We make training equipment for shooting ranges and sell it from a catalogue to police, military and sport ranges. They ask for a radio-controlled tracked robot that drives targets along a range, behind a protective bank, so it needs no armour.

1. Volume: 100 a year, built to order.
2. Payload: 115 kg of targets. Our target clamps fit two level 35 mm square rails, one above the other at 158 mm centres, 0.8 to 1.25 m above ground and at least 2.1 m long.
3. Speed: at least 7.5 km/h on level ground. It turns on the spot with full payload on grass and gravel.
4. Ground: without targets it climbs and holds on 25°. It rides over 35 mm stones with its wheels still bearing on the track. Clearance under the hull is at least 100 mm.
5. Transport: at most 900 mm wide, for doorways. With the rails off it is at most 1,350 mm long, and so is anything removed. At most 210 kg without targets.
6. Power: 48 V, to suit our chargers; 3 kW of drive power; two hours of target runs on a charge.
7. Weather: rain, mud and 35 °C; IP55.
8. Stopping: a stop button or a lost radio link brings it to rest within 2 m from full speed. It then holds, and does not restart by itself. It must not tip over with full payload, even if the power fails.
9. A place at the front for a camera or lamp of up to 2 kg.
10. Service: charging and track tensioning without opening the main hull; hand tools only.
11. Cost: mid-priced. Ranges buy several at once, so price counts, but not before safety.
12. Means: we cut, fold, machine, weld, print and paint in house. Regular suppliers cast, forge, mould, extrude, plate, wind springs and assemble electronics.

---

**What the range asks of the machine**

1. **Working loads.** At the mass limit the robot weighs 210 kg, or 325 kg laden. The targets hang about 1 m up, so stopping matters as much as pulling. A 25° climb needs 210 × 9.81 × sin 25° = 871 N, or 49 Nm at each sprocket on a 112 mm pitch radius.

2. **Turning on the spot is the hardest pull.** The outer road wheels are 600 mm apart and the tracks 610 mm. With even ground pressure and a grip of 0.6, each sprocket needs 325 × 9.81 × 0.6 × 0.15 / 0.61 × 0.112 = 53 Nm. If the load gathers under the wheels, it is a third more, 70 Nm. At a grip of 1 that becomes 117 Nm. Rolling losses of 5% of the weight add 9 Nm to each.

**Keeping the tracks on the ground and the mast steady**

3. **Rocking bogies, not sprung arms.** Each side has two bogies with wheels 200 mm apart. Their outer wheels rise by up to 12°, their inner wheels by 13°. With the hull level, 12° gives 200 × sin 12° = 42 mm between neighbouring wheels, against the 35 mm stone. But a stone under an inner wheel tilts the bogie by 10.1° and also pitches the hull by up to 2.5°. That asks 12.6°, which stops at 12° would miss by 0.6°. The outer wheels keep theirs at 12°, as they catch the hull when it pitches. Eight sprung arms would also do it. With 35 mm of travel under a laden 400 N they would be about 11 N/mm, so adding the targets would sink the hull by 12 mm, and the mast would sway on them. Fixed axles would lift most of a track's wheels off the ground at each stone.

4. **A sprung idler takes up the track.** With 35 mm stones under both inner wheels of a side, the track's path grows by an estimated 24 mm: 16 at the idler and 13 at the sprocket, less 5 along the ground. With the outer wheels at their stops it shrinks by 13 mm. The idler recoils 15 mm and rebounds 8 mm. Its two track runs turn each millimetre into 1.73 mm, so it covers 26 and 14 mm. The spring has 81 N/mm and is set 12 mm, so 972 N keeps 560 N in the track. An M12 screw sets it, reached behind a small cover on the frame's outer side.

**Getting 3 kW into a narrow hull**

5. **Worm reducers, with the motors lengthwise.** Two 1,500 W motors with brake and encoder are 235 mm long. Half the hull is 213 mm wide inside, so they cannot lie end to end across it. A 15:1 worm reducer turns each one lengthwise. It gives 4.8 × 15 × 0.85 = 61 Nm rated; the driver's 75 A allows 125 Nm. At 200 rpm, 11 teeth of 64 mm pitch make 8.4 km/h.

6. **Track pull stays out of the reducer.** Peak pull is 125 / 0.112 = 1,116 N; with two runs at 560 N the sprocket carries 2.24 kN. Mounted on the reducer's own shaft, it would overhang the case by 112 mm and load it with 250 Nm. Instead a C45 shaft runs in two 6205 bearings in a flanged housing, with 51.5 mm of overhang. Bending there is 2,236 × 51.5 = 115 Nm, or 75 MPa in 25 mm. A split clamp ties the housing's nose to the track frame.

7. **Brakes hold when the power is off.** 3.5 × 15 = 52 Nm a side, against 49 Nm on 25°. Friction helps to hold: the worm, 85% efficient forwards, passes back about 82%, and rolling losses take 6 Nm, so a side holds 52 / 0.82 + 6 = 69 Nm, 1.4 times the load. Brakes of 5 Nm would stop the laden robot at 0.45 g before friction, against 0.32 g with these, and throw it over the more easily if the driver trips at speed.

**A hull that keeps water out**

8. **One folded tub.** Floor and sides are one 2 mm S235 sheet. A tube frame with panels would add two floor seams of 957 mm to seal. Bow and stern plates close the ends. Square tubes cross the tub behind the track frames. The faceted upper hull comes off with twelve M5 screws, once its bead of sealant is cut.

9. **Sealed, with no cooling vents.** Lids squeeze 13 mm foam to 9 mm. Screws into the sealed space enter closed nuts or carry bonded washers, and the shafts have lip seals. Two fans move the heat to the hull's walls; a breather drains the floor.

**Carrying targets at chest height**

10. **Rails in halves.** A single 2.58 m rail breaks the 1,350 mm limit, so each rail is two 1,290 mm lengths of 35 × 1.5 tube, joined in a sleeve. The clamps do not fit over the sleeve, so lengths of 1,200 mm would leave them 1.93 m, which is 0.17 m too little. With the whole payload at the four ends, each carries 282 N at 974 mm from the post: 275 Nm over 2,054 mm³ is 134 MPa, in S355.

11. **Posts on a wide base.** Two 60 mm square posts, 574 mm apart, stand on a folded base 616 mm wide. Six brackets carry it above the deck lid, which slides out forwards beneath it once the antenna's lead is unplugged.

**Making 100 a year**

- Sheet parts are laser-cut and folded, which needs no tooling. Every bend has an inside radius of one thickness. Tubes are sawn.
- Twenty like wheels make 2,000 a year, which pays for a mould: PA6-GF30, with the rubber tyre cured on. The hub is cored to keep its walls thin, and the bearing seats are bored.
- Sprockets (200 a year) are sand cast in A356 with 2° of draft; only the boss is machined.
- Shafts, hubs, axles and housings are turned.
- Hull, track frames, bogies and rack are powder coated, with threads, fits and seal faces masked. The stay and the cheek that it grips stay bare between them.
- Bought: tracks, motors, reducers, 48 V 30 Ah battery, dual driver, contactor, radio, bearings, seals and switches. The interlock board is our own.

**Leads**

- Power runs from battery through fuse, isolator and contactor to the driver, along the left wall. The leads to brakes, fans and radio run along the right.
- Stop button, latch relay and radio relay lie in series with the driver's enable. A stop or a lost link opens the latch, which stays open until the operator has switched the radio's enable off. The receiver's failsafe must not pass for that, so it is set to a pulse of its own on the enable channel: 1.5 ms, against 1 ms for off and 2 ms for on. The board opens the latch on this pulse or on none, and resets it only on the pulse for off.
- Each kind of plug on the interlock board fits only its own kind of socket.

**Assembly and service**

1. Weld and coat tub, upper hull, frames, bogies and rack.
2. Bolt the drive cartridges through the tub walls to the reducers; add the motors.
3. Slip the stays onto the housings, bolt on the track frames, then tighten the stays. The frames have 12 mm holes for the stays' M8 screws, which take up welding error.
4. Fit the hubs, then each track together with its sprocket, with the idler drawn in 35 mm.
5. Install driver, electrics, battery and fans; lay the leads.
6. Fit the upper hull and seal its rim from below; then fit lids, rack, mast and rails.

The charging socket is under a latched lid on the fender. The gap under the rack is 98 mm and the battery is 160 mm high, so the rack comes off (twelve M6) to change it.

**Check against the brief**

| Need | Verdict |
|---|---|
| 100 a year | Met: only wheels, tyres and sprockets need moulds or patterns |
| 115 kg | Met at rest if the four rail halves share it evenly: 134 MPa in the rails, which yield at 355. Hung at the front ends alone it would tip the robot: 115 kg × 0.94 m ahead of the front wheels outweigh 188 kg × 0.35 m, even with the robot's own mass centred under the rack. How uneven a load may be must be worked out and marked. Shocks at the front frame joints (1.4 kN each at rest) are to be tested |
| Rails | Met: 2.58 m less 60 mm at each post and the middle 350 mm, where the sleeves are 40 mm square and the clamps do not fit, leaves 2.11 m against 2.1; 158 mm centres, 925 to 1,119 mm high |
| 7.5 km/h | Met: 8.4 |
| Laden turn | To be tested: 62 to 79 Nm with rolling losses, against 61 rated and 125 peak. A grip of 1 asks 126, for which the driver must allow more current. The motor's and reducer's continuous and overload ratings are to be confirmed |
| 25° slope | Met: 55 Nm against 61 to climb, with 5% of the weight allowed for rolling losses; 49 against 69 to hold, friction included, which is to be tested with worn linings |
| 35 mm stones | To be tested: a stone under an inner wheel asks up to 10.1 + 2.5 = 12.6° of a bogie that gives 13° there, and stones under both inner wheels of a side ask 24 mm of the idler's 26. The spare 0.4° is 0.3 mm at the welded bogie stops, which must be jigged closer than that or raised |
| Clearance | Met: 115 mm at the breather, against 100 |
| Width, length | Met: 794 mm over screw heads, against 900; 1,203 mm without rails and rails 1,293 mm with their plugs, against 1,350 |
| 210 kg | To be weighed: planned at 165, but the pieces add up to an estimated 188 |
| 48 V, 3 kW | Met: two 1,500 W motors, which take 72 A of the battery's 100 |
| Two hours | To be tested: 1,440 Wh at an assumed 700 W last 2.06 hours, with only 3% left for ageing. The power of typical runs has to be worked out, and the battery enlarged if they ask more |
| IP55, 35 °C | To be tested: the inside should run about 13 K warmer, so the electrics must be rated for 48 °C |
| Stop in 2 m, hold, no restart | To be tested: 2 m/s² from 2.35 m/s takes 1.4 m on level ground, which leaves 0.26 s to notice a lost radio link; the receiver's failsafe must act within that. The latch prevents a restart, both after the stop button and when a lost radio link returns |
| No tipping | Missed if power or driver fails at full speed on a downgrade, and perhaps on level ground too, which is to be tested; pulsed braking and a tilt sensor must be added |
| Camera or lamp | Met: lugs on nose and deck lid; 2 kg put 20 N on the nose lug's four M5 rivet nuts |
| Service | Met for charging and tension, which takes a hex key and an 18 mm spanner |
| Cost | Not costed: parts and labour have to be priced before release |

**Weak spots**

- The ramped stop is 0.20 g. Brakes alone give 2 × 52.5 / 0.112 = 937 N, or 0.32 g on about 303 kg. Worm friction, and rolling losses of 5% of the weight, make it 937 / 0.82 + 149 = 1,292 N, or 0.43 g. The laden robot starts to pitch at an estimated 0.29 g. At 0.32 g it should fall back on level ground, but go over on a downgrade of 2 to 3°; at 0.43 g it may go over on level ground too. Even the ramped stop starts to pitch it on a downgrade of about 5°. Full payload at full speed is therefore for level ground only. A rule does not prevent a fall: if power or driver fails, the interlock board, fed by a buffer, must apply the brakes in pulses until the robot stands, which at half the time gives (0.43 + 0.05) / 2 = 0.24 g, and a tilt sensor must lower speed and ramp on a downgrade. The buffer's size, the pulses and the speeds have to be worked out and tested.
- The stay holds by friction. Two M8 screws of class 8.8 at 23 Nm would clamp with about 29 kN, and so hold 4.3 kN at a friction of 0.15, against 3.9 kN at peak pull. But the pull passes 31 mm below the screws, which stand 64 mm apart. That adds 1.9 kN across each, so each must hold 2.7 kN and would hold only 2.2 kN. The screws are therefore of class 10.9 at 33 Nm, and each holds 2.16 × 33 / 23 = 3.1 kN. If the friction is lower, the stay may still slip at peak pull, and this needs a test; if it slips, pins through stay and cheek must take the pull.

The model that follows has neither the pulsed braking with its buffer nor the tilt sensor yet, and must have them before its release.

design.py (build123d, millimetres) builds the pieces and their assembly, and ends with product, the parts list, where each made piece names the folder of its shop programs. Its other words: bodies: what moves as one, the first standing still; joins: how the copies of a body hold; joints: a tree, each at 0 in the pose drawn; stops: copies that meet at the end of a range; couples: gears, screws, belts and cables; followers: pushed along until they touch; rolls: how it runs on the floor; springs: their two ends; cables: drawn only; order: each copy with the way it comes from, and how far; show: about six seconds of the product at work; along: threaded on before the wire is fixed; carries: the load of its use; yearly: how many are made in a year; spec: the ratings, loads, sizes and flows of such a product; drives: what moves each axis; tools: tool points with their payload. Part 1 of 4:

FILE: design.py
"""Tracked mobile target robot. X points to the nose, Y to the left; the origin lies on the floor under the rack."""

from math import acos, atan2, cos, degrees, dist, pi, radians, sin, tan

from build123d import *


RIGHT, LEFT = SIDES = (-1, 1)
X, Y, Z = Vector(1, 0, 0), Vector(0, 1, 0), Vector(0, 0, 1)
STANDING = (Align.CENTER, Align.CENTER, Align.MIN)
HANGING = (Align.CENTER, Align.CENTER, Align.MAX)

# Sheet: every bend has an inside radius of one thickness
LID_T, HULL_T, TUB_T, FRAME_T, END_PLATE_T, PLATE_T, THICK_T = 1.5, 2, 2, 3, 5, 8, 12
SEAM_GAP = 0.2
EDGE_BREAK, SHORTEST_BREAK = 0.3, 10  # open edges of sheets and tubes that are too large to tumble are brushed

# Standard sizes by thread
CLEARANCE = {3: 3.4, 4: 4.5, 5: 5.5, 6: 6.6, 8: 9, 10: 10.5, 12: 13}
CAP_HEAD = {3: (5.5, 2.5), 4: (7, 3), 5: (8.5, 4), 6: (10, 5), 8: (13, 6), 10: (16, 8)}  # ISO 4762: head, key
BUTTON_HEAD = {4: (7.6, 2.2, 2.5)}  # ISO 7380: head, height, key
LOCK_NUT = {5: (8, 4.7, 6.2), 6: (10, 5.2, 7)}  # ISO 7040: across flats, hexagon, height
WASHER = {5: (5.3, 10, 1), 6: (6.4, 12, 1.6)}  # ISO 7089
WIDE_WASHER, HEAVY_WASHER = (6.4, 18, 1.6), (8.4, 21, 4)  # ISO 7093 M6, DIN 7349 M8
CLINCH = {4: (5.4, 7.9, 2), 5: (6.4, 8.7, 2), 6: (8.75, 11, 4), 8: (10.5, 12.7, 5.5)}  # hole, body, height
BLIND_NUT = (1.4, 7.1, 11.2)  # closed self-clinching M5: shank, thread, length
RIVET_NUT = (7, 10, 9)  # M5: hole, flange, length
RIVET_HOLE, STANDOFF_HOLE, PANEL_HOLE = 3.1, 4.2, 22.3  # the last is IEC 60947-5-1 D22
SETTING_HOLE = 6.5  # for M5 between two folded pieces
LID_SPACER, SPLICE_SPACER, SEALING_WASHER = (6.4, 12), (6.4, 10), (8.7, 14, 1)

# Upper hull
HULL_HALF, SKIRT_BOTTOM, SKIRT_TOP, DECK_Z = 392, 373, 416, 466
SKIRT_REAR, SKIRT_FRONT_TOP, SKIRT_FRONT_BOTTOM = -441, 396, 374
FENDER_SLOPE, GLACIS_SLOPE, TAIL_SLOPE, CHIN_SLOPE = 36, 17.5, 40, 58
NOSE_X, NOSE_HALF, NOSE_Z, CHIN_Z, CHEEK_NOTCH_X, TAIL_HALF = 681, 255, 376, 300, 522, 295
SKIRT_SCREW_X, SKIRT_SCREW_Z, CHIN_SCREW_Y, CHIN_SCREW_Z = (-405, -246, -32, 182, 339), 388, 244, 352

# Lids and fittings
LID_HEIGHT, LID_LIFT = 10.5, 0.5
SEAL_INSET, SEAL_WIDTH, SEAL_T, OPENING_INSET = 8, 25, 13, 36
DECK_LID_REAR, DECK_LID_FRONT, DECK_LID_HALF, DECK_LID_CLIP = -365, 394, 255, 30
WING_X, WING_Y = (-328, 28, 315), 232
HATCH = [(8, 258), (93, 318), (246, 243)]  # down the glacis, across
HATCH_HOLES = [(27, 249), (95, 297), (226, 231)]
FLAP_X, FLAP_UP, FLAP_LENGTH, FLAP_WIDTH = -154, 51, 200, 64
FLAP_HINGE, LATCH_PIVOT = (103.5, 0, 4), (-108, 0, 17)
LATCH_HOLES, KEEPER_HOLES, HINGE_HOLES = [(-82, 0), (-73, 0)], [(-111, -10), (-111, 10)], [(111, -6), (111, 6)]
FLAP_SWING, LATCH_SWING = 90, 18
LUG_HALF, LUG_HOLES = 64, [(0, 0), (-19, -52), (19, -52), (-19, 52), (19, 52)]
NOSE_LUG_REAR, NOSE_LUG_FRONT, NOSE_LUG_TOP = 637, 694, 407
DECK_LUG_X, DECK_LUG_LENGTH, DECK_LUG_HEIGHT = 371, 58, 20
GUARD_HALF, GUARD_REAR, GUARD_RIDGE, GUARD_TOP, GUARD_HEEL_Z, GUARD_EYE = 237, -509, -446, 487, 400, 18
GUARD_FOOT, GUARD_APRON_UP, GUARD_FOOT_WIDTH, GUARD_SCREW_UP = (8, 106), 118, 26, (24, 46)  # up the tail slope
BRACKET_WIDTH, BRACKET_OUT, BRACKET_IN, BRACKET_SCREW_X, BRACKET_SCREW_UP = 78, 374, 302, 26, 10

# Tub
TUB_HALF, TUB_BOTTOM, TUB_REAR, STERN_LEAN = 215, 120, -441, 10
TUB_INSIDE, FLOOR_Z, TUB_TOP = TUB_HALF - TUB_T, TUB_BOTTOM + TUB_T, SKIRT_BOTTOM
BOW_INSET, BOW_HALF, BOW_LIP, BOW_TAB = HULL_T, 252, 24, 20
BOW_EAR = (255, 300)  # the ears end 10 short of the cleats
BOW_TOP = TUB_TOP - TUB_T * cos(radians(CHIN_SLOPE))
SHELF_LIP_Z, SHELF_REAR, SHELF_FRONT = 400, -486, 675.5
GUSSET = [(516, TUB_TOP), (583, 294), (600, 294), (648, TUB_TOP)]
CROSS_X, CROSS_Z, CROSS_SIZE, BEAM_SIZE, BEAM_HALF, TUBE_WALL = (-240, 90), 222, 40, 25, 382, 1.5
CROSS_HALF, PROP_HALF = TUB_INSIDE - END_PLATE_T, (DECK_Z - TUB_TOP - BEAM_SIZE) / 2 - HULL_T
BREATHER_X, BREATHER_THREAD = -420, (12, 1.5, 10)

# Running gear
TRACK_Y, TRACK_WIDTH, TRACK_PITCH, TRACK_LINKS, TRACK_PHASE = 305, 150, 64, 37, 2.2  # the phase centres the lugs between the teeth
CARCASS, TREAD, CORD, MOULD_LINES, MOULD_LINE = 14, 11, 6, (-6, 2), (1.2, 0.6)
GUIDE_IN, GUIDE_OUT, GUIDE_HEIGHT, GUIDE_ROOT, GUIDE_TIP = 12, 34, 22, 34, 20
WHEEL_R, WHEEL_HALF, RIM_IN, RIM_OUT, WHEEL_HUB_R = 65, 16, 51, 55, 24
SPOKE_PAIRS, SPOKE_OFFSET, SPOKE_ENDS, SPOKE_WIDTH, SPOKE_HALF, MOULD_DRAFT = 5, 15, (17.2, 50.5), 4, 14, 0.3
WHEEL_BEARING, WHEEL_SEAT, WHEEL_SHOULDER = (17, 35, 10), 34.8, 32.5  # a 6003 at each face, which stays tight when the nylon is damp and warm
WHEEL_SPACER = (17.2, 21, 2 * (WHEEL_HALF - WHEEL_BEARING[2]))
HUB_CORES, HUB_CORE, HUB_CORE_SWEEP = 10, (40, 43.4), 28  # slots that keep the hub's walls thin
WHEEL_Z, WHEEL_OFFSET = CARCASS + TREAD + WHEEL_R, 54
AXLE_D, AXLE_JOURNAL, AXLE_THREAD, AXLE_DRILL = 22, 17.01, 18, 22
AXLE_SHOULDER, AXLE_HALF = WHEEL_OFFSET - WHEEL_HALF, WHEEL_OFFSET + WHEEL_HALF - 0.2
BOGIE_X, BOGIE_Z, BOGIE_HALF, OUTER_RISE, INNER_RISE = (-153, 247), 113, 100, 12, 13  # a stone under an inner wheel asks 12.6 degrees
ROCKER_Y, ROCKER_T, ROCKER_TOP, STOP_OUT = 19.5, 5, 27, 45
BOSS_D, BOSS_BORE, BOSS_HALF, SLEEVE_D, SLEEVE_BORE = 28, 20, 27, 15.9, 10.2  # the sleeve has room for its zinc in the pressed bushes
STOP_Z = BOGIE_Z + (ROCKER_TOP + STOP_OUT * sin(radians(OUTER_RISE))) / cos(radians(OUTER_RISE))
STOP_IN = ((STOP_Z - BOGIE_Z) * cos(radians(INNER_RISE)) - ROCKER_TOP) / sin(radians(INNER_RISE))
FRAME_HALF, FRAME_TOP, FRAME_REAR, FRAME_FRONT, FRAME_SCOOP = 33, 278, -268, 336, 119
FRAME_INSIDE = FRAME_HALF - FRAME_T
FRAME_EDGE = [(372, 254), (372, 150), (305, 130, 10), (268, 96, 8), (226, 96, 8), (195, 128, 10), (128, 142, 10), (105, 168, 4), (-10, 168, 4),
              (-28, 142, 10), (-100, 130, 10), (-132, 96, 8), (-174, 96, 8), (-208, 130, 10), (-268, 142, 10), (-300, 210, 10), (-300, 255, 6)]
SLANT_X, SLANT_Z, SLANT = (-265, -214, -165, -111, -67, 100, 154, 200, 248, 312), 231, (44, 14)
FRAME_SLOTS = [(-222, 179, 82, 35), (-78, 180, 82, 35), (177, 182, 86, 37), (312, 186, 52, 30),
               (-147, 188, 38, 20), (253, 188, 38, 20), (-147, 163, 28, 12), (253, 163, 28, 12)]
FRAME_HOLES = [(109, 198, 25), (130, 249, 10), (-191, 137, 10), (287, 137, 10), (-172, 174, 4), (226, 174, 4),
               (-200, 262, 5), (19, 262, 5), (150, 262, 5), (201, 262, 5)]
COVER_X, COVER_Z, COVER_SIZE, COVER_CLIP, COVER_SCREW, COVER_WINDOW = 9, 221, (116, 68), 19, 50, (76, 46)
OUTRIGGER, PAD, PAD_SCREWS = (60, 40), (110, 70), (86, 46)
OUTRIGGER_LENGTH = TRACK_Y - FRAME_HALF - TUB_HALF - PLATE_T
IDLER_X, IDLER_Z, ARM_SIZE, ARM_TAIL = -397, 222, 40, 24
BLOCK_X, BLOCK_LENGTH, BLOCK_BORE, LIMIT_SCREW, LIMIT_THREAD, LIMIT_DRILL = -175, 20, 12, (-163, 232), 12, 16
TENSION_OUT, TENSION_PITCH, TENSION_LENGTH, JAM_NUT = 20, 1.75, 80, 6
GUIDE_X = (-290, LIMIT_SCREW[0] - CAP_HEAD[6][0] / 2 - TENSION_OUT - PLATE_T, 72)  # two guide the arm, and all brace the outriggers
GUIDE_PLATE_HEIGHT, GUIDE_PLAY, ABUTMENT_X = 62, 1, -34
# The recoil spring has 81 N/mm, and its 970 N keep 560 N in the track. It gives 26 of track and takes up 14, where the bogies ask 24 and 13
SPRING_WIRE, SPRING_D, SPRING_COILS, SPRING_FREE, SPRING_FITTED, RECOIL, REBOUND = 6.5, 40, 6, 92, 80, 15, 8
PLUNGER_FLANGE, PLUNGER_PILOT, PLUNGER_ROD, PLUNGER_SOCKET = 6, 26, (BLOCK_BORE - 0.2, 40), (12.5, 7)
SPRING_X = BLOCK_X + BLOCK_LENGTH
PLUNGER_X = SPRING_X + SPRING_FITTED + PLUNGER_FLANGE
TENSION_IN = ABUTMENT_X - PLUNGER_X
ROLLER_X, ROLLER_R, ROLLER_HALF, ROLLER_BORE, ROLLER_RING = (-260, 110), 30, 10, 12, 18.4
ROLLER_AXLE_D, ROLLER_AXLE_HALF, ROLLER_SCREW_Y, ROLLER_SLOT, ROLLER_TAB = ROLLER_BORE - 0.03, 24, 17, (84, 26), 16

# Sprocket and drive; axial sizes are measured outward from the robot's middle plane
SPROCKET_X, SPROCKET_Z, TEETH = 471, 200, 11
SPROCKET_R = round(TEETH * TRACK_PITCH / (2 * pi) - CORD)
TOP_RUN_Z = SPROCKET_Z + SPROCKET_R
ROLLER_Z = TOP_RUN_Z - ROLLER_R
ROLLER_FLAT = FRAME_TOP - FRAME_T - ROLLER_Z
DISC_HALF, SPROCKET_BOSS_R, SPROCKET_BACK, SPROCKET_FACE, CAST_DRAFT = 9, 57, 11, 15, 2
TOOTH_R, TOOTH_ANGLE, TOOTH_SIZE, TOOTH_HALF, SPROCKET_WINDOWS = 92, -90, (24, 25), 30, 6
STUD_CIRCLE, STUD_ANGLE, SPIGOT, SPIGOT_PLAY, HUB_WASHER = 90, 75, 45, 0.06, (17, 40, 6)
STUD_HOLE, STUD_KNURL, STUD_HEAD, STUD_LENGTH, STUD_THREAD = 11, 11.1, (17, 4), 50, 32
HUB_BACK, HUB_FLANGE, HUB_END, HUB_FLANGE_D, HUB_FLANGE_T, HUB_D = 274, TRACK_Y - SPROCKET_BACK, 321, 112, 10, 48
SHAFT_D, SHAFT_SEAT, SHAFT_SLIP, COLLAR_D, SHAFT_THREAD = 25, 25.01, 24.97, 32, 16
SHAFT_IN, SHAFT_SHOULDER, SHAFT_OUT, SPLIT_PIN_AT = 106, 320, 348, 342.5
THREAD_RELIEF, SPLIT_PIN_HOLE, CENTRE_DEPTH, HUB_LEAD_IN = (13.7, 3), 4, 4.5, 0.8
SHAFT_BEARING, INNER_BEARING, OUTER_BEARING = (25, 52, 15), 208, 246  # 6205
COLLAR_AT, SPACER_LENGTH = OUTER_BEARING + SHAFT_BEARING[2], OUTER_BEARING - INNER_BEARING - SHAFT_BEARING[2]
INNER_SPACER, OUTER_SPACER = (25.2, 32), (45, 51.8)
SHAFT_GROOVE, HOUSING_GROOVE = (23.9, 1.3), (55, 2.15)  # DIN 471 and DIN 472
KEY_WIDTH, KEY_HEIGHT, KEY_FLOOR, KEYWAY_TOP, KEY_LENGTH, KEY_AT = 8, 7, 8.5, 15.8, 36, (170, 297)  # DIN 6885 A
HOUSING_IN, HOUSING_OUT, HOUSING_D, HOUSING_PILOT, HOUSING_LIP = 203, 272, 66, 62, 45
FLANGE_AT, FLANGE_D, FLANGE_T, SEAL_AT = TUB_HALF, 108, 10, 264
O_RING, O_RING_GROOVE = (98, 2), (2.7, 1.5)  # ISO 3601-2 face groove
STAY_R, STAY_BORE, STAY_ARM, STAY_LUG, STAY_SLIT, PINCH_AT = 45, HOUSING_D + 0.05, 30, (58, 36), 4, 48
STAY_SCREW_X, STAY_SETTING_HOLE = SLANT_X[-2:], 12  # the key reaches through the slanted slots
STAY_HOLES = [(x - SPROCKET_X, SLANT_Z - SPROCKET_Z) for x in STAY_SCREW_X]
REDUCER_Y, REDUCER_HALF, REDUCER_SPIGOT, REDUCER_CIRCLE, WORM_RISE, WORM_FACE, RATIO = 150, 42.5, 70, 85, 50, 80, 15  # size 50
SEAT_LENGTH, SEAT_RECESS = TUB_INSIDE - REDUCER_Y - REDUCER_HALF, 5
MOTOR_SIZE, MOTOR_LENGTH, MOTOR_SPIGOT, MOTOR_CIRCLE, MOTOR_FLANGE = 110, 175, 95, 130, 12
MOTOR_SHAFT, ROTOR_LENGTH, BRAKE_LENGTH, ENCODER_LENGTH = (19, 40), 125, 40, 20

# Rack
RACK_HALF, RACK_SIDE, RACK_TOP, RACK_FOOT_Z, RACK_T = 350, 308, 590, 485, 2.5
RACK_LIP, RACK_FOOT_OUT, RACK_FOOT_HALF, FOOT_X, FOOT_Y, FOOT_SCREW = 333, 376, 42, (-310, 0, 310), 342, 20
RACK_END = RACK_HALF - RACK_T
SIDE_WINDOW, MIDDLE_WINDOW = (156, 538, 258, 62), (142, 196, 124)  # middle, then sizes
INNER_TRIANGLE = [(44, 120, 12), (230, 120, 12), (72, 279, 26), (44, 250, 20)]
OUTER_TRIANGLE = [(313, 138, 10), (313, 272, 8), (180, 272, 9)]
RACK_HOLES, RACK_HOLE, FOOT_EYE, FOOT_HOLE = [(254, 153), (155, 252), (70, 284)], 10, 20, 7
RIB_X, RIB_DEPTH, RIB_LEG, RIB_HAUNCH = 41, 26, 28, 70
SPINE_HALF, SPINE_DEPTH = 34, 20
TRAY_HALF, TRAY_SIDE, TRAY_HEIGHT, TRAY_T, TRAY_SCREW_Y = 347, 92, 19, 4, 58
POST_X, POST_SIZE, POST_WALL, POST_TOP, POST_CORNER, DRAIN_HOLE = 287, 60, 3, 1148, 5, 10
POST_FOOT = RACK_TOP + TRAY_T
POST_LENGTH = POST_TOP - HULL_T - POST_FOOT
RAIL_Z, BRACE_Z, RAIL_SIZE, RAIL_OPENING, TUBE_CORNER = (943, 1101), 860, 35, 36, 3
BRACE_HALF, OPENING_CORNER = POST_X - POST_SIZE / 2, 3.5
RAIL_START, RAIL_LENGTH = 1, 1290
DOG_POINT, DOG_THREAD, DOG_HOLE = (4, 3), 13, 5  # ISO 4028 M6 x 16
SPLICE_SIZE, SPLICE_WALL, SPLICE_HALF, SPLICE_BOLT_X, SPLICE_SPARE_X = 40, 2, 175, (20, 130), (46, 156)
ANTENNA_AT, ANTENNA_HEIGHT, SMA_AT = (333, -230), 222, (385, -250)

# Electrics
BATTERY_X, BATTERY = -105, (170, 330, 160)
STRAP_X, STRAP_WIDTH, STRAP_STUD_Y, STRAP_GAP, STRAP_PAD = 50, 25, 184, 3.5, 5
DRIVER_X, DRIVER, DRIVER_HOLES, DRIVER_PLATE, DRIVER_PLATE_T = 210, (190, 130, 50), (176, 100), (30, 305, 150), 4
RECEIVER_X, RECEIVER = 46, (28, 45, 16)
ELECTRICS_X, ELECTRICS, ELECTRICS_STUD_Y, FOOT_T = -245, (100, 344, 14), (-163, 52), 4
FUSE_Y, CONTACTOR_Y, CONVERTER_Y, BOARD_Y, UNIT_SCREW_X = 145, 90, 10, -90, 38
BOARD, BOARD_HOLES, BOARD_LIFT = (86, 120, 1.6), (76, 110), 8
BOARD_PLUGS = {"supply": (0, 53), "coil": (-36, 40), "stop": (-36, 24), "left fan": (36, 42), "right fan": (36, 28), "right brake": (36, 12),
               "left brake": (36, -2), "driver": (36, -21), "receiver": (36, -40)}
FAN_SIZE, FAN_DEPTH, FAN_BORE, FAN_HOLES, FAN_Z = 80, 25, 76, 71.5, 290
FAN_FOOT, FAN_RIM, FAN_LIP, FAN_STUD_Y = 34, 5, 20, 60
ISOLATOR_Y, ISOLATOR_Z, ISOLATOR_D, ISOLATOR_SCREW = 120, 290, 44, 33
STOP_BUTTON, POWER_BUTTON = (100, 300), (55, 60)  # up the tail slope, across; the stop stands free, left of the guard


def tand(angle):
    return tan(radians(angle))


def fender_y(z):
    return HULL_HALF - (z - SKIRT_TOP) / tand(FENDER_SLOPE)


def glacis_x(z):
    return NOSE_X - (z - NOSE_Z) / tand(GLACIS_SLOPE)


def tail_x(z):
    return SKIRT_REAR + (z - SKIRT_TOP) / tand(TAIL_SLOPE)


def chin_x(z, inset=0):
    return NOSE_X - (NOSE_Z - z) / tand(CHIN_SLOPE) - inset / sin(radians(CHIN_SLOPE))


def stern_x(z):
    return TUB_REAR - (z - TUB_BOTTOM) * tand(STERN_LEAN)


def cheek_y(x, z):
    def crease_x(height):
        return SKIRT_FRONT_BOTTOM + (height - SKIRT_BOTTOM) * (SKIRT_FRONT_TOP - SKIRT_FRONT_BOTTOM) / (SKIRT_TOP - SKIRT_BOTTOM)

    return HULL_HALF - (x - crease_x(z)) * (HULL_HALF - NOSE_HALF) / (NOSE_X - crease_x(NOSE_Z))


# Places: each has its Z square to the face that it lies on


def outward(side, x, out, z):
    return Plane((x, side * out, z), x_dir=(-side, 0, 0), z_dir=(0, side, 0)).location


def forward(x, y, z):
    return Plane((x, y, z), x_dir=Y, z_dir=X).location


def upright(x, y, z):
    return outward(RIGHT, x, -y, z)


def on_fender(side, x, up, lift=0):
    return Location((x, side * HULL_HALF, SKIRT_TOP), (-side * FENDER_SLOPE, 0, 0)) * Pos(0, -side * up, lift)


def on_glacis(down, y, lift=0):
    return Location((glacis_x(DECK_Z), y, DECK_Z), (0, GLACIS_SLOPE, 0)) * Pos(down, 0, lift)


def on_tail(up, y, lift=0):
    return Location((tail_x(SKIRT_BOTTOM), y, SKIRT_BOTTOM), (0, -TAIL_SLOPE, 0)) * Pos(up, 0, lift)


def on_chin(z, y):
    return Location((chin_x(z), y, z), (0, 180 - CHIN_SLOPE, 0))


def on_stern(z, y):
    return Location((stern_x(z), y, z), (0, -90 - STERN_LEAN, 0)) * Pos(0, 0, TUB_T)


def lifted(places, by):
    return [place * Pos(0, 0, by) for place in places]


def behind(places, grip):
    return [place * Pos(0, 0, -grip) * Rot(180, 0, 0) for place in places]


def rectangle(length, width):
    return [(-length / 2, -width / 2), (length / 2, -width / 2), (length / 2, width / 2), (-length / 2, width / 2)]


def bolt_circle(diameter, start):
    return [(diameter / 2 * cos(radians(start + 90 * k)), diameter / 2 * sin(radians(start + 90 * k))) for k in range(4)]


def mirrored(corners):
    """The corners of the left side, followed by those of the right."""
    return [*corners, *[(c[0], -c[1], *c[2:]) for c in reversed(corners)]]


def on_side(side, corners):
    return [(c[0], side * c[1], *c[2:]) for c in corners]


FLAP = on_fender(RIGHT, FLAP_X, FLAP_UP)
SKIRT_SCREWS = [outward(side, x, HULL_HALF, SKIRT_SCREW_Z) for side in SIDES for x in SKIRT_SCREW_X]
CHIN_SCREWS = [on_chin(CHIN_SCREW_Z, side * CHIN_SCREW_Y) for side in SIDES]
NOSE_LUG_MIDDLE, *LUG_NUTS = [Pos((NOSE_LUG_REAR + NOSE_LUG_FRONT) / 2 + x, y, NOSE_LUG_TOP) for x, y in LUG_HOLES]
LID_STUDS = [Pos(x, side * WING_Y, DECK_Z) for side in SIDES for x in WING_X]
HATCH_SCREWS = [on_glacis(*spot) for spot in mirrored(HATCH_HOLES)]
GUARD_SCREWS = [on_tail(up, side * (GUARD_HALF - GUARD_FOOT_WIDTH + 10)) for side in SIDES for up in GUARD_SCREW_UP]
BRACKETS = [Location((x, 0, 0), (0, 0, 90 - 90 * side)) for side in SIDES for x in FOOT_X]
BRACKET_SCREWS = [on_fender(side, x + way * BRACKET_SCREW_X, BRACKET_SCREW_UP) for side in SIDES for x in FOOT_X for way in SIDES]
FOOT_SCREWS = [Pos(x, side * FOOT_Y + way * FOOT_SCREW, RACK_FOOT_Z) for side in SIDES for x in FOOT_X for way in SIDES]
TRAY_SCREWS = [Pos(*spot, RACK_TOP) for spot in rectangle(2 * POST_X, 2 * TRAY_SCREW_Y)]
RAILS = [Location((0, 0, z), (0, 0, 90 - 90 * way)) for way in SIDES for z in RAIL_Z]
SPLICE_BOLTS = [outward(RIGHT, way * x, SPLICE_SIZE / 2, z) for z in RAIL_Z for way in SIDES for x in SPLICE_BOLT_X]
RAIL_SCREWS = [outward(side, way * POST_X, RAIL_SIZE / 2, z) for side in SIDES for way in SIDES for z in RAIL_Z]
RIVETS = [*[FLAP * Pos(*spot, LID_HEIGHT + 1.5) for spot in LATCH_HOLES], *[FLAP * Pos(*spot, 1) for spot in KEEPER_HOLES + HINGE_HOLES]]
PANEL_PLACES = [on_tail(*STOP_BUTTON), on_tail(*POWER_BUTTON), FLAP]
ISOLATOR = on_stern(ISOLATOR_Z, ISOLATOR_Y)
ISOLATOR_SCREWS = [ISOLATOR * Pos(0, way * ISOLATOR_SCREW) for way in SIDES]

STATIONS = [*[(x + way * BOGIE_HALF, WHEEL_Z) for x in BOGIE_X for way in SIDES], (IDLER_X, IDLER_Z)]
AXLES = [outward(side, x, TRACK_Y, z) for side in SIDES for x, z in STATIONS]
WHEELS = [axle * Rot(0, turn, 0) * Pos(0, 0, WHEEL_OFFSET) for axle in AXLES for turn in (0, 180)]
PIVOTS = [outward(side, x, TRACK_Y, BOGIE_Z) for side in SIDES for x in BOGIE_X]
PADS = [outward(side, x, TUB_HALF, CROSS_Z) for side in SIDES for x in CROSS_X]
FRAME_SCREWS = behind([pad * Pos(*spot) for pad in PADS for spot in rectangle(*PAD_SCREWS)], TUB_T)
COVERS = [outward(side, COVER_X, TRACK_Y + FRAME_HALF, COVER_Z) for side in SIDES]
COVER_SCREWS = [cover * Pos(way * COVER_SCREW, 0, HULL_T) for cover in COVERS for way in SIDES]
TENSIONERS = [forward(0, side * TRACK_Y, IDLER_Z) for side in SIDES]
ROLLERS = [upright(x, side * TRACK_Y, ROLLER_Z) for side in SIDES for x in ROLLER_X]
ROLLER_SCREWS = [Pos(x, side * TRACK_Y + way * ROLLER_SCREW_Y, FRAME_TOP) for side in SIDES for x in ROLLER_X for way in SIDES]
STAY_Y = TRACK_Y - FRAME_HALF - THICK_T / 2
STAY_SCREWS = [outward(side, x, TRACK_Y - FRAME_INSIDE, SLANT_Z) for side in SIDES for x in STAY_SCREW_X]
PINCH_SCREWS = behind([Pos(SPROCKET_X + PINCH_AT, side * STAY_Y, SPROCKET_Z) for side in SIDES], STAY_LUG[1] / 2)
DRIVES = [outward(side, SPROCKET_X, 0, SPROCKET_Z) for side in SIDES]
SHAFT_BEARINGS = [drive * Pos(0, 0, along) for drive in DRIVES for along in (INNER_BEARING, OUTER_BEARING)]
STUDS = [drive * Pos(*spot, HUB_FLANGE) for drive in DRIVES for spot in bolt_circle(STUD_CIRCLE, STUD_ANGLE)]
HOUSING_SCREWS = [drive * Pos(*spot, TUB_HALF) for drive in DRIVES for spot in bolt_circle(REDUCER_CIRCLE, 45)]
REDUCERS = [upright(SPROCKET_X, side * REDUCER_Y, SPROCKET_Z) for side in SIDES]
MOTORS = [forward(SPROCKET_X - WORM_FACE, side * REDUCER_Y, SPROCKET_Z + WORM_RISE) for side in SIDES]
MOTOR_SCREWS = behind([motor * Pos(*spot) for motor in MOTORS for spot in bolt_circle(MOTOR_CIRCLE, 45)], MOTOR_FLANGE)

ELECTRICS_Z, DRIVER_Z, BATTERY_Z = CROSS_Z + CROSS_SIZE / 2 + HULL_T, FLOOR_Z + DRIVER_PLATE_T, FLOOR_Z + LID_T
BATTERY_STUDS = [Pos(BATTERY_X + x, y, TUB_BOTTOM) for x, y in rectangle(2 * STRAP_X, 2 * STRAP_STUD_Y)]
DRIVER_STUDS = [Pos(DRIVER_X + x, y, TUB_BOTTOM) for x, y in rectangle(*DRIVER_HOLES)]
ELECTRICS_STUDS = [Pos(CROSS_X[0], y, ELECTRICS_Z) for y in ELECTRICS_STUD_Y]
FLOOR_STUDS = BATTERY_STUDS + DRIVER_STUDS
FLOOR_NUTS = lifted(lifted(BATTERY_STUDS, LID_T + HULL_T) + lifted(DRIVER_STUDS, DRIVER_PLATE_T + FOOT_T), TUB_T)
UNIT_HOLES = [(way * UNIT_SCREW_X, y) for y in (FUSE_Y, CONTACTOR_Y, CONVERTER_Y) for way in SIDES]
UNIT_SCREWS = [Pos(ELECTRICS_X + x, y, ELECTRICS_Z) for x, y in UNIT_HOLES]
BOARD_POSTS = [Pos(ELECTRICS_X + x, BOARD_Y + y, ELECTRICS_Z) for x, y in rectangle(*BOARD_HOLES)]
FAN_X, FAN_FOOT_Z = CROSS_X[1] + CROSS_SIZE / 2, CROSS_Z + CROSS_SIZE / 2
FANS = behind([forward(FAN_X, side * REDUCER_Y, FAN_Z) for side in SIDES], LID_T)
FAN_SCREWS = [fan * Pos(*spot) for fan in FANS for spot in rectangle(FAN_HOLES, FAN_HOLES)]
FAN_STUDS = [Pos(CROSS_X[1], side * FAN_STUD_Y, FAN_FOOT_Z) for side in SIDES]
CLIP_X, CLIP_Z, LOOM_Y = (-170, -30, 85), 335, TUB_INSIDE - 8


# Sketches and features that several pieces share


def sides_of(corners):
    return list(zip(corners, [*corners[1:], corners[0]]))


def outline(corners, plane=Plane.XY):
    """A polygon; a third number rounds that corner."""
    with BuildSketch() as sketch:
        with BuildLine():
            Polyline(*[corner[:2] for corner in corners], close=True)
        make_face()
        for corner in corners:
            if len(corner) > 2 and corner[2]:
                fillet(sketch.vertices().sort_by_distance((*corner[:2], 0))[0], corner[2])
    face = sketch.face()
    return plane * (face if face.normal_at().Z > 0 else -face)


def set_back(corners, normal, distances):
    """The corners of a polygon whose sides are each moved inward by their distance."""
    inward = [normal.cross(b - a).normalized() for a, b in sides_of(corners)]
    moved = []
    for k, corner in enumerate(corners):
        lean = inward[k - 1].dot(inward[k])
        shift = inward[k - 1] * (distances[k - 1] - lean * distances[k]) + inward[k] * (distances[k] - lean * distances[k - 1])
        moved.append(corner + shift / (1 - lean**2))
    return moved


def normal_of(corners):
    return sum((a.cross(b) for a, b in sides_of(corners)), Vector()).normalized()


def inset(corners, by, radius):
    points = [Vector(corner) for corner in corners]
    return [(p.X, p.Y, radius) for p in set_back(points, normal_of(points), [by] * len(points))]


def fold(thickness, metal, *facets, butts=(), relief=0):
    """Adds a folded sheet. Facets are lists of sharp corners (x, y, z and perhaps a radius) on one of its faces, and metal points from the first
    into the sheet. Each facet is bent from the first one that it shares a side with; its other shared sides, and those against butts, are seams."""
    loops, radii, parents = [], [], []
    for facet in (*facets, *butts):
        loop, radius = [Vector(corner[:3]) for corner in facet], [sum(corner[3:]) for corner in facet]
        parent = next((k for k, other in enumerate(loops) if sum(point in other for point in loop) > 1), None)
        turned = normal_of(loop).dot(metal) > 0 if parent is None else any(side in sides_of(loops[parent]) for side in sides_of(loop))
        loops.append(loop[::-1] if turned else loop)
        radii.append(radius[::-1] if turned else radius)
        parents.append(parent if len(parents) < len(facets) else None)
    normals, flats, solids = [normal_of(loop) for loop in loops], [], []

    def angle(one, other, along):
        return atan2(normals[one].cross(normals[other]).dot(along.normalized()), normals[one].dot(normals[other]))

    def setback(one, a, b):
        other = next((k for k, loop in enumerate(loops) if (b, a) in sides_of(loop)), None)
        if other is None:
            return 0
        reach = thickness * tan(angle(one, other, b - a) / 2)
        return max(2 * reach, -reach) if other == parents[one] or one == parents[other] else max(reach, 0) + SEAM_GAP / 2

    for k, loop in enumerate(loops[: len(facets)]):
        flats.append(set_back(loop, normals[k], [setback(k, a, b) for a, b in sides_of(loop)]))
        plane = Plane(loop[0], z_dir=normals[k])
        corners = [(*tuple(plane.to_local_coords(point))[:2], radius) for point, radius in zip(flats[k], radii[k])]
        solids.append(Solid.extrude(outline(corners, plane), normals[k] * -thickness))
        if k:
            parent = parents[k]
            a, b = next(side for side in sides_of(loops[parent]) if side[::-1] in sides_of(loop))
            along, turn = (b - a).normalized(), angle(parent, k, b - a)
            start, end = flats[parent][loops[parent].index(a)], flats[parent][loops[parent].index(b)]
            start += along * (max((flats[k][loop.index(a)] - start).dot(along), 0) + relief)
            end += along * (min((flats[k][loop.index(b)] - end).dot(along), 0) - relief)
            depth = normals[parent] * -thickness
            section = Face(Wire.make_polygon([start, end, end + depth, start + depth]))
            hinge = Axis(start + depth * 2, along) if turn > 0 else Axis(start - depth, -along)
            solids.append(Solid.revolve(section, abs(degrees(turn)), hinge))
    add(solids[0].fuse(*solids[1:], tol=1e-4))


def fold_pan(thickness, corners, top, rim):
    """Adds a pan with a flange on every side, from the height of its outer face to that of its rim."""
    flanges = [[(*a, top), (*b, top), (*b, rim), (*a, rim)] for a, b in sides_of(corners)]
    fold(thickness, Z * (rim - top), [(*corner, top) for corner in corners], *flanges, relief=thickness / 2)


def fold_section(thickness, metal, section, length):
    """Adds a strip that lies along X and is folded to a section of (y, z) corners."""
    fold(thickness, metal, *[[(-length / 2, *a), (length / 2, *a), (length / 2, *b), (-length / 2, *b)] for a, b in zip(section, section[1:])])


def fold_channel(thickness, half_width, cheek):
    """Adds a channel with two like cheeks of (x, z) corners; its web lies between their first two."""
    cheeks = [[(c[0], side * half_width, *c[1:]) for c in cheek] for side in SIDES]
    fold(thickness, Z * (cheek[2][1] - cheek[1][1]), mirrored(cheeks[1][:2]), *cheeks)


def break_edges(piece, size, *open_holes):
    """Breaks the cut edges of a sheet or tube on both sides; with size 0 it stays as cut. Of its round holes it takes those of the diameters given."""

    def lies_open(edge):
        return round(2 * edge.radius, 2) in open_holes if edge.is_closed else edge.length > SHORTEST_BREAK

    if size:
        normals = {}
        for face in piece.faces():
            for edge in face.edges().filter_by(lies_open):
                normals.setdefault(edge, []).append(face.normal_at(edge @ 0.5))
        chamfer([edge for edge, pair in normals.items() if pair[0].get_angle(pair[-1]) > 45], size)


def holes(diameter, places, depth=None):
    with Locations(*places):
        Hole(diameter / 2, depth)


def tapped_holes(thread, core, places, thread_depth, drill_depth):
    holes(thread, places, thread_depth)
    holes(core, places, drill_depth)


def turn_profile(profile):
    """Adds a body of revolution about Z from (diameter, z) corners."""
    revolve(outline([(corner[0] / 2, *corner[1:]) for corner in profile], Plane.XZ), Axis.Z)


def tube_section(width, height, wall, plane=Plane.XY, corner=TUBE_CORNER):
    with BuildSketch(plane) as sketch:
        RectangleRounded(width, height, corner)
        RectangleRounded(width - 2 * wall, height - 2 * wall, corner - wall, mode=Mode.SUBTRACT)
    return sketch.sketch


def block(size, at, mode=Mode.ADD):
    with Locations(at):
        Box(*size, align=STANDING, mode=mode)


def hexagon(across_flats, bottom, top, mode=Mode.ADD):
    with BuildSketch(Plane.XY.offset(bottom)) as sketch:
        RegularPolygon(across_flats / 2, 6, major_radius=False)
    extrude(sketch.sketch, top - bottom, mode=mode)


# Upper hull


def hull_facets():
    """The flat faces of the upper hull; those that come in pairs are given for the left side."""
    low, high = (fender_y(z) - cheek_y(glacis_x(z), z) for z in (SKIRT_TOP, DECK_Z))
    shoulder_z = SKIRT_TOP + (DECK_Z - SKIRT_TOP) * low / (low - high)
    shoulder = (glacis_x(shoulder_z), fender_y(shoulder_z), shoulder_z)
    deck_rear, deck_front = (tail_x(DECK_Z), fender_y(DECK_Z), DECK_Z), (glacis_x(DECK_Z), fender_y(DECK_Z), DECK_Z)
    top_rear, top_front = (SKIRT_REAR, HULL_HALF, SKIRT_TOP), (SKIRT_FRONT_TOP, HULL_HALF, SKIRT_TOP)
    hem_rear, hem_front = (SKIRT_REAR, HULL_HALF, SKIRT_BOTTOM), (SKIRT_FRONT_BOTTOM, HULL_HALF, SKIRT_BOTTOM)
    tail, nose = (tail_x(SKIRT_BOTTOM), TAIL_HALF, SKIRT_BOTTOM), (NOSE_X, NOSE_HALF, NOSE_Z)
    chin = (chin_x(CHIN_Z), cheek_y(chin_x(CHIN_Z), CHIN_Z), CHIN_Z)
    notch = (CHEEK_NOTCH_X, cheek_y(CHEEK_NOTCH_X, SKIRT_BOTTOM), SKIRT_BOTTOM)
    return {
        "deck": mirrored([deck_rear, deck_front]),
        "tail": mirrored([deck_rear, top_rear, tail]),
        "glacis": mirrored([deck_front, shoulder, nose]),
        "chin": mirrored([nose, chin]),
        "fender": [deck_rear, deck_front, (*shoulder, 2), top_front, top_rear],
        "skirt": [top_rear, top_front, hem_front, hem_rear],
        "corner": [top_rear, hem_rear, tail],
        "cheek": [shoulder, nose, chin, notch, hem_front, top_front],
    }


FACETS = hull_facets()
DECK_LID = mirrored([(DECK_LID_REAR, DECK_LID_HALF - DECK_LID_CLIP), (DECK_LID_REAR + DECK_LID_CLIP, DECK_LID_HALF),
                     (DECK_LID_FRONT - DECK_LID_CLIP, DECK_LID_HALF), (DECK_LID_FRONT, DECK_LID_HALF - DECK_LID_CLIP)])


def facet_pairs(*names):
    return [on_side(side, FACETS[name]) for name in names for side in SIDES]


def make_hull_deck(edge=EDGE_BREAK):
    with BuildPart() as deck:
        fold(HULL_T, -Z, FACETS["deck"], FACETS["tail"], *facet_pairs("fender", "skirt", "corner"),
             butts=[FACETS["glacis"], *facet_pairs("cheek")], relief=HULL_T / 2)
        extrude(outline(inset(DECK_LID, OPENING_INSET, 10), Plane.XY.offset(DECK_Z)), -HULL_T, mode=Mode.SUBTRACT)
        holes(5, LID_STUDS, HULL_T)
        holes(6.5, [Pos(*SMA_AT, DECK_Z)], HULL_T)
        holes(SETTING_HOLE, SKIRT_SCREWS, HULL_T)
        holes(CLINCH[5][0], BRACKET_SCREWS + GUARD_SCREWS, HULL_T)
        holes(PANEL_HOLE, PANEL_PLACES, HULL_T)
        holes(RIVET_HOLE, [FLAP * Pos(*spot) for spot in KEEPER_HOLES + HINGE_HOLES], HULL_T)
        break_edges(deck, edge)
    return deck.part


def make_hull_nose(edge=EDGE_BREAK):
    with BuildPart() as nose:
        fold(HULL_T, -Z, FACETS["glacis"], FACETS["chin"], *facet_pairs("cheek"), butts=[FACETS["deck"], *facet_pairs("fender", "skirt")])
        extrude(outline(inset(mirrored(HATCH), OPENING_INSET, 10), Plane(on_glacis(0, 0))), -HULL_T, mode=Mode.SUBTRACT)
        holes(CLINCH[5][0], HATCH_SCREWS, HULL_T)
        holes(SETTING_HOLE, CHIN_SCREWS, HULL_T)
        break_edges(nose, edge)
    return nose.part


def make_deck_lid(edge=EDGE_BREAK):
    with BuildPart() as lid:
        fold_pan(LID_T, DECK_LID, LID_HEIGHT, LID_LIFT)
        holes(CLEARANCE[6], mirrored([(x, WING_Y) for x in WING_X]))
        break_edges(lid, edge)
    return lid.part


def make_nose_hatch(edge=EDGE_BREAK):
    with BuildPart() as hatch:
        fold_pan(LID_T, mirrored(HATCH), LID_HEIGHT, LID_LIFT)
        holes(CLEARANCE[5], mirrored(HATCH_HOLES))
        break_edges(hatch, edge)
    return hatch.part


def make_fender_lid():
    with BuildPart() as lid:
        fold_pan(LID_T, rectangle(FLAP_LENGTH, FLAP_WIDTH), LID_HEIGHT, LID_LIFT)
        holes(RIVET_HOLE, LATCH_HOLES)
    return lid.part


def make_lid_seal(corners, screws=(), start=SEAL_INSET, width=SEAL_WIDTH):
    under_lid = Plane.XY.offset(LID_HEIGHT - LID_T)
    with BuildPart() as seal:  # the foam is drawn at its free thickness, into the hull that squeezes it
        extrude(outline(inset(corners, start, 4), under_lid), -SEAL_T)
        extrude(outline(inset(corners, start + width, 4), under_lid), -SEAL_T, mode=Mode.SUBTRACT)
        if screws:
            holes(LID_SPACER[1] - 0.5, screws)  # it closes tightly round the spacers
    return seal.part


def make_nose_lug():
    def on_slope(x):
        return x, NOSE_Z + (NOSE_X - x) * tand(GLACIS_SLOPE)

    with BuildPart() as lug:
        fold_channel(HULL_T, LUG_HALF, [(NOSE_LUG_REAR, NOSE_LUG_TOP), (NOSE_LUG_FRONT, NOSE_LUG_TOP), (NOSE_LUG_FRONT, NOSE_LUG_TOP - 16, 4),
                                        on_slope(NOSE_X - 1), on_slope(NOSE_LUG_REAR)])
        holes(5, [NOSE_LUG_MIDDLE], HULL_T)
        holes(RIVET_NUT[0], LUG_NUTS, HULL_T)
        with BuildSketch(Plane.XZ):
            with Locations((NOSE_X - 10, NOSE_LUG_TOP - 16)):
                Circle(6)
            with Locations((NOSE_LUG_REAR + 14, NOSE_LUG_TOP - 14)):
                SlotOverall(13, 5, rotation=-GLACIS_SLOPE)
        extrude(amount=LUG_HALF, both=True, mode=Mode.SUBTRACT)
    return lug.part


def make_deck_lug():
    half = DECK_LUG_LENGTH / 2
    with BuildPart() as lug:
        fold_channel(HULL_T, LUG_HALF, [(-half, DECK_LUG_HEIGHT), (half, DECK_LUG_HEIGHT), (half, 9, 4), (half - 9, 0), (-half, 0)])
        holes(5, LUG_HOLES)
        with BuildSketch(Plane.XZ):
            with Locations((11, 7)):
                Circle(4)
            with Locations((-12, 7)):
                SlotOverall(13, 5)
        extrude(amount=LUG_HALF, both=True, mode=Mode.SUBTRACT)
    return lug.part


def make_tail_guard(edge=EDGE_BREAK):
    def on_slope(up, y, lift=0):
        return tuple(on_tail(up, y, lift).position)

    rear, ridge = (GUARD_REAR, GUARD_HALF, GUARD_TOP), (GUARD_RIDGE, GUARD_HALF, GUARD_TOP)
    heel, toe = (on_slope(up, GUARD_HALF) for up in GUARD_FOOT)
    hem = on_slope(GUARD_APRON_UP, GUARD_HALF, 6)  # rain gap under the apron
    cheek = [rear, ridge, hem, toe, heel, (GUARD_REAR, GUARD_HALF, GUARD_HEEL_Z, 8)]
    foot = [heel, toe, *[(*on_slope(up, GUARD_HALF - GUARD_FOOT_WIDTH), 4) for up in reversed(GUARD_FOOT)]]
    with BuildPart() as guard:
        fold(HULL_T, -Z, mirrored([rear, ridge]), mirrored([ridge, hem]), *[on_side(side, facet) for facet in (cheek, foot) for side in SIDES])
        with BuildSketch(Plane.XZ):
            for drop, length in ((22, 56), (49, 68)):
                with Locations((GUARD_REAR + 10 + length / 2, GUARD_TOP - drop)):
                    SlotOverall(length, 15)
            with Locations((GUARD_REAR + 17, GUARD_HEEL_Z + 3)):
                Circle(GUARD_EYE / 2)
        extrude(amount=GUARD_HALF, both=True, mode=Mode.SUBTRACT)
        holes(SETTING_HOLE, GUARD_SCREWS, HULL_T)
        break_edges(guard, edge, GUARD_EYE)
    return guard.part


def make_rack_bracket():
    seat_z = RACK_FOOT_Z - HULL_T
    knee = (BRACKET_OUT, SKIRT_TOP + (HULL_HALF - BRACKET_OUT) * tand(FENDER_SLOPE))
    toe = on_fender(LEFT, 0, 1)
    with BuildPart() as bracket:
        fold_section(HULL_T, -Y, [(BRACKET_IN, DECK_Z), (BRACKET_IN, seat_z), (BRACKET_OUT, seat_z), knee, tuple(toe.position)[1:]], BRACKET_WIDTH)
        fillet(bracket.edges().filter_by(Axis(toe)).group_by(Axis.Y)[-1], 7)
        extrude(outline([(-15, -1), (15, -1), (0, 14, 8)], Plane(toe * Rot(0, 0, 180))), HULL_T, mode=Mode.SUBTRACT)
        with BuildSketch(Plane(outward(LEFT, 0, BRACKET_OUT, (seat_z + knee[1]) / 2 + 1))):
            with GridLocations(22, 0, 3, 1):
                SlotOverall(32, 9, rotation=90)
        extrude(amount=HULL_T, mode=Mode.SUBTRACT)
        holes(SETTING_HOLE, [on_fender(LEFT, way * BRACKET_SCREW_X, BRACKET_SCREW_UP) for way in SIDES], HULL_T)
        holes(CLINCH[6][0], [Pos(0, FOOT_Y + way * FOOT_SCREW, RACK_FOOT_Z) for way in SIDES], HULL_T)
        holes(6, [Pos(0, FOOT_Y, RACK_FOOT_Z)], HULL_T)
    return bracket.part


def make_hinge_leaf(moving):
    x, _, z = FLAP_HINGE
    with BuildPart() as leaf:
        with Locations(*[(x, y, z) for y in ((0,) if moving else (-15, 15))]):
            Cylinder(3, 19.6 if moving else 10, rotation=(90, 0, 0))
        if moving:
            block((1.5, 19.6, 6), (FLAP_LENGTH / 2 + 0.75, 0, 1.5))
            holes(3.1, [upright(*FLAP_HINGE)])
        else:
            block((6, 40, 1), (HINGE_HOLES[0][0], 0, 0))
            holes(RIVET_HOLE, HINGE_HOLES)
            for y in (-15, 15):
                block((8, 10, 1.5), (x + 2, y, 0))
            with Locations(FLAP_HINGE):
                Cylinder(1.5, 40, rotation=(90, 0, 0))
    return leaf.part


def make_latch_base():
    x, _, z = LATCH_PIVOT
    ear = [(x + 10, LID_HEIGHT), (x + 17, LID_HEIGHT), (x + 12, z + 2), (x - 2.5, z + 2, 2), (x - 2.5, z - 2.5, 2)]
    with BuildPart() as base:
        extrude(outline(ear, Plane.XZ.offset(5.3)), 1.7)
        mirror(about=Plane.XZ)
        block((38, 14, 1.5), (x + 29, 0, LID_HEIGHT))
        extrude(outline([(x + 41, LID_HEIGHT), (x + 47, LID_HEIGHT), (x + 47, z + 9, 2.5), (x + 41, z + 9, 2.5)], Plane.XZ), 0.75, both=True)
        holes(3, [upright(x + 44, 0, z + 6)])  # eye for a locking pin
        holes(RIVET_HOLE, LATCH_HOLES)
        with Locations(LATCH_PIVOT):
            Cylinder(1.2, 19, rotation=(90, 0, 0))
    return base.part


def make_latch_lever():
    plane = Plane(upright(*LATCH_PIVOT))
    with BuildPart() as lever:
        extrude(outline([(-3, -3, 2), (32, -3, 2), (38, 4), (-3, 4)], plane), 8.5, both=True)
        extrude(outline([(-4, -4), (39, -4), (39, 2.8), (-4, 2.8)], plane), 7.2, both=True, mode=Mode.SUBTRACT)
        hook = [(52, 4), (2.5, 4), (2.5, -9.5), (-1, -9.5), (-1, -11), (4, -11, 1), (4, 2.8), (52, 2.8)]
        extrude(outline(hook, plane), 5, both=True)
        with Locations(LATCH_PIVOT):
            block((10, 5, 5), (44, 0, 0), Mode.SUBTRACT)
            with Locations(*[(16, way * 9.3, 0) for way in SIDES]):
                Cylinder(1.2, 26, rotation=(0, 90, 0))  # side wires of the loop
            with Locations((29, 0, 0)):
                Cylinder(2, 23, rotation=(90, 0, 0))
                Box(5, 14.4, 5, mode=Mode.SUBTRACT)
        holes(2.5, [plane.location])
    return lever.part


def make_latch_keeper():
    x = KEEPER_HOLES[0][0]
    with BuildPart() as keeper:
        block((9, 30, 1), (x, 0, 0))
        block((1.5, 10, 9), (x + 0.75, 0, 0))
        block((4, 10, 1.5), (x + 2, 0, 7.5))
        holes(RIVET_HOLE, KEEPER_HOLES)
    return keeper.part

# Tub


def make_tub():
    front_low, front_high = ((chin_x(z, BOW_INSET + TUB_T), z) for z in (TUB_BOTTOM, TUB_TOP))
    with BuildPart() as tub:
        fold_channel(TUB_T, TUB_HALF, [(TUB_REAR, TUB_BOTTOM), front_low, front_high, (stern_x(TUB_TOP), TUB_TOP)])
        holes(HOUSING_PILOT + 0.3, lifted(DRIVES, TUB_HALF), TUB_T)
        holes(CLEARANCE[8], HOUSING_SCREWS + FRAME_SCREWS, TUB_T)
        holes(5, FLOOR_STUDS, TUB_T)
        holes(BREATHER_THREAD[0] + 0.3, [(BREATHER_X, 0, TUB_BOTTOM)], TUB_T)
    return tub.part


def make_bow_plate(edge=EDGE_BREAK):
    def corner(z, y):
        return chin_x(z, BOW_INSET), y, z

    inward, up = Vector(-1, 0, 1 / tand(CHIN_SLOPE)).normalized(), Vector(1, 0, tand(CHIN_SLOPE)).normalized()
    low, high = (corner(z, BOW_HALF) for z in BOW_EAR)
    waist, neck = TUB_HALF + 4, BOW_HALF - 8
    tab_low, tab_high = (CHIN_SCREW_Z + way * BOW_TAB / 2 for way in SIDES)
    tab = [corner(tab_low, neck), (*corner(tab_low, BOW_HALF), 4), (*corner(tab_high, BOW_HALF), 4), corner(tab_high, neck)]
    plate = mirrored([corner(TUB_BOTTOM - 2, waist), (*corner(BOW_EAR[0], waist), 4), low, high, corner(BOW_EAR[1], neck), *tab, corner(BOW_TOP, neck)])
    lip = [low, high, (*(Vector(high) + inward * BOW_LIP), 4), (*(Vector(low) + inward * BOW_LIP + up * 16), 4)]
    with BuildPart() as bow:
        fold(TUB_T, inward, plate, *[on_side(side, lip) for side in SIDES])
        holes(CLINCH[5][0], lifted(CHIN_SCREWS, -BOW_INSET), TUB_T)
        break_edges(bow, edge)
    return bow.part


def make_stern_plate(edge=EDGE_BREAK):
    def along(z):
        return (z - ISOLATOR_Z) / cos(radians(STERN_LEAN))

    with BuildPart() as stern:
        extrude(outline(mirrored([(along(TUB_BOTTOM), TUB_HALF + 4, 2), (along(TUB_TOP), TUB_HALF + 4, 2)])), -TUB_T)
        holes(ISOLATOR_D + 1, [(0, ISOLATOR_Y)])
        holes(CLINCH[5][0], [(0, ISOLATOR_Y + way * ISOLATOR_SCREW) for way in SIDES])
        break_edges(stern, edge)
    return stern.part


def make_fender_shelf_left():
    edge = HULL_HALF - HULL_T
    rear, front = (SKIRT_REAR + 4, edge), (SKIRT_FRONT_BOTTOM - 4, edge)
    shelf = [rear, front, (SHELF_FRONT, cheek_y(SHELF_FRONT, TUB_TOP) - 3), (SHELF_FRONT, TUB_INSIDE - 4), (SHELF_REAR, TUB_INSIDE - 4), (SHELF_REAR, TAIL_HALF + 3)]
    lip = [(*rear, TUB_TOP), (*front, TUB_TOP), (*front, SHELF_LIP_Z, 4), (SKIRT_SCREW_X[0] - 12, edge, SHELF_LIP_Z, 4)]
    with BuildPart() as fender:
        fold(HULL_T, Z, [(*corner, TUB_TOP) for corner in shelf], lip)
        holes(CLINCH[5][0], [outward(LEFT, x, edge, SKIRT_SCREW_Z) for x in SKIRT_SCREW_X], HULL_T)
    return fender.part


def make_fender_shelf_right():
    left = make_fender_shelf_left()
    with BuildPart() as fender:
        mirror(left, Plane.XZ)
    return fender.part


def make_hem_bead():
    def inside_hull(z):
        rise, front = (z - SKIRT_BOTTOM) / (SKIRT_TOP - SKIRT_BOTTOM), chin_x(TUB_TOP)
        hem = [Vector(corner) for corner in mirrored([
            (tail_x(z), TAIL_HALF + rise * (HULL_HALF - TAIL_HALF)), (SKIRT_REAR, HULL_HALF),
            (SKIRT_FRONT_BOTTOM + rise * (SKIRT_FRONT_TOP - SKIRT_FRONT_BOTTOM), HULL_HALF), (front, cheek_y(front, z))])]
        walls = [*3 * [HULL_T], HULL_T / sin(radians(CHIN_SLOPE)), *3 * [HULL_T], HULL_T / sin(radians(TAIL_SLOPE))]
        return outline([(point.X, point.Y) for point in set_back(hem, normal_of(hem), walls)], Plane.XY.offset(z))

    shelves, rim = [make_fender_shelf_left(), make_fender_shelf_right()], Plane.XY.offset(TUB_TOP)
    with BuildPart() as bead:  # fills the gap between the upper hull and the rim of the tub
        loft([inside_hull(TUB_TOP), inside_hull(TUB_TOP + HULL_T)], ruled=True)
        extrude(outline(mirrored([(SHELF_REAR + 3, TUB_INSIDE), (SHELF_FRONT - 4, TUB_INSIDE)]), rim), HULL_T, mode=Mode.SUBTRACT)
        add(shelves, mode=Mode.SUBTRACT)
    return bead.part


def make_nose_gusset():
    with BuildPart() as gusset:
        extrude(outline([(*corner, 2) for corner in GUSSET]), HULL_T)
    return gusset.part


def make_tube(size, half_length):
    with BuildPart() as tube:
        extrude(tube_section(size, size, TUBE_WALL), half_length, both=True)
    return tube.part


def make_cross_member():
    return make_tube(CROSS_SIZE, CROSS_HALF)


def make_end_plate():
    with BuildPart() as plate:  # welded tight all round, so that the bonded washers on it seal the tub
        with BuildSketch():
            RectangleRounded(*PAD, 10)
        extrude(amount=END_PLATE_T)
        holes(CLEARANCE[8], rectangle(*PAD_SCREWS))
    return plate.part


def make_deck_beam():
    return make_tube(BEAM_SIZE, BEAM_HALF)


def make_deck_prop():
    return make_tube(BEAM_SIZE, PROP_HALF)


# Track frames, tensioners and bogies


FRAME_CHEEK = [(FRAME_REAR, FRAME_TOP), (FRAME_FRONT, FRAME_TOP), *FRAME_EDGE]


def cheek_openings():
    with BuildSketch() as openings:
        with Locations((SPROCKET_X, SPROCKET_Z)):
            Circle(FRAME_SCOOP)
        with Locations(*[(x, BOGIE_Z) for x in BOGIE_X]):
            Circle(CLEARANCE[10] / 2)
        for x, z, length, width in FRAME_SLOTS:
            with Locations((x, z)):
                SlotOverall(length, width)
    return openings.sketch


def make_frame_cheek(edge=EDGE_BREAK):
    with BuildPart() as cheek:
        with BuildSketch():
            add(outline(FRAME_CHEEK))
            add(cheek_openings(), mode=Mode.SUBTRACT)
        extrude(amount=FRAME_T / 2, both=True)
        holes(STAY_SETTING_HOLE, [(x, SLANT_Z) for x in STAY_SCREW_X])
        break_edges(cheek, edge)
    return cheek.part


def make_track_frame_right(edge=EDGE_BREAK):
    cheek = [(corner[0], -FRAME_HALF, *corner[1:]) for corner in FRAME_CHEEK]
    with BuildPart() as frame:
        fold(FRAME_T, Y, cheek, [*cheek[:2], (FRAME_FRONT, FRAME_INSIDE, FRAME_TOP), (FRAME_REAR, FRAME_INSIDE, FRAME_TOP)])
        with BuildSketch(Plane.XZ):
            add(cheek_openings())
            with Locations(*[(x, SLANT_Z) for x in SLANT_X]):
                SlotOverall(*SLANT, rotation=45)
            for x, z, diameter in FRAME_HOLES:
                with Locations((x, z)):
                    Circle(diameter / 2)
            with Locations((COVER_X, COVER_Z)):
                RectangleRounded(*COVER_WINDOW, 8)  # spanner window
                with GridLocations(2 * COVER_SCREW, 0, 2, 1):
                    Circle(CLINCH[4][0] / 2)
        extrude(amount=FRAME_HALF, mode=Mode.SUBTRACT)
        with BuildSketch(Plane.XY.offset(FRAME_TOP)):
            with Locations(*[(x, 0) for x in ROLLER_X]):  # two tabs in each roller's slot locate its inner ring
                Rectangle(*ROLLER_SLOT)
                Rectangle(ROLLER_TAB, 2 * FRAME_HALF, mode=Mode.SUBTRACT)
                Rectangle(ROLLER_TAB, 2 * ROLLER_HALF + 0.5)
                with GridLocations(0, 2 * ROLLER_SCREW_Y, 1, 2):
                    Circle(CLEARANCE[4] / 2)
        extrude(amount=-FRAME_T, mode=Mode.SUBTRACT)
        break_edges(frame, edge, *[diameter for _, _, diameter in FRAME_HOLES])
    return frame.part


def make_track_frame_left(edge=EDGE_BREAK):
    right = make_track_frame_right(edge)
    with BuildPart() as frame:
        mirror(right, Plane.XZ)
    return frame.part
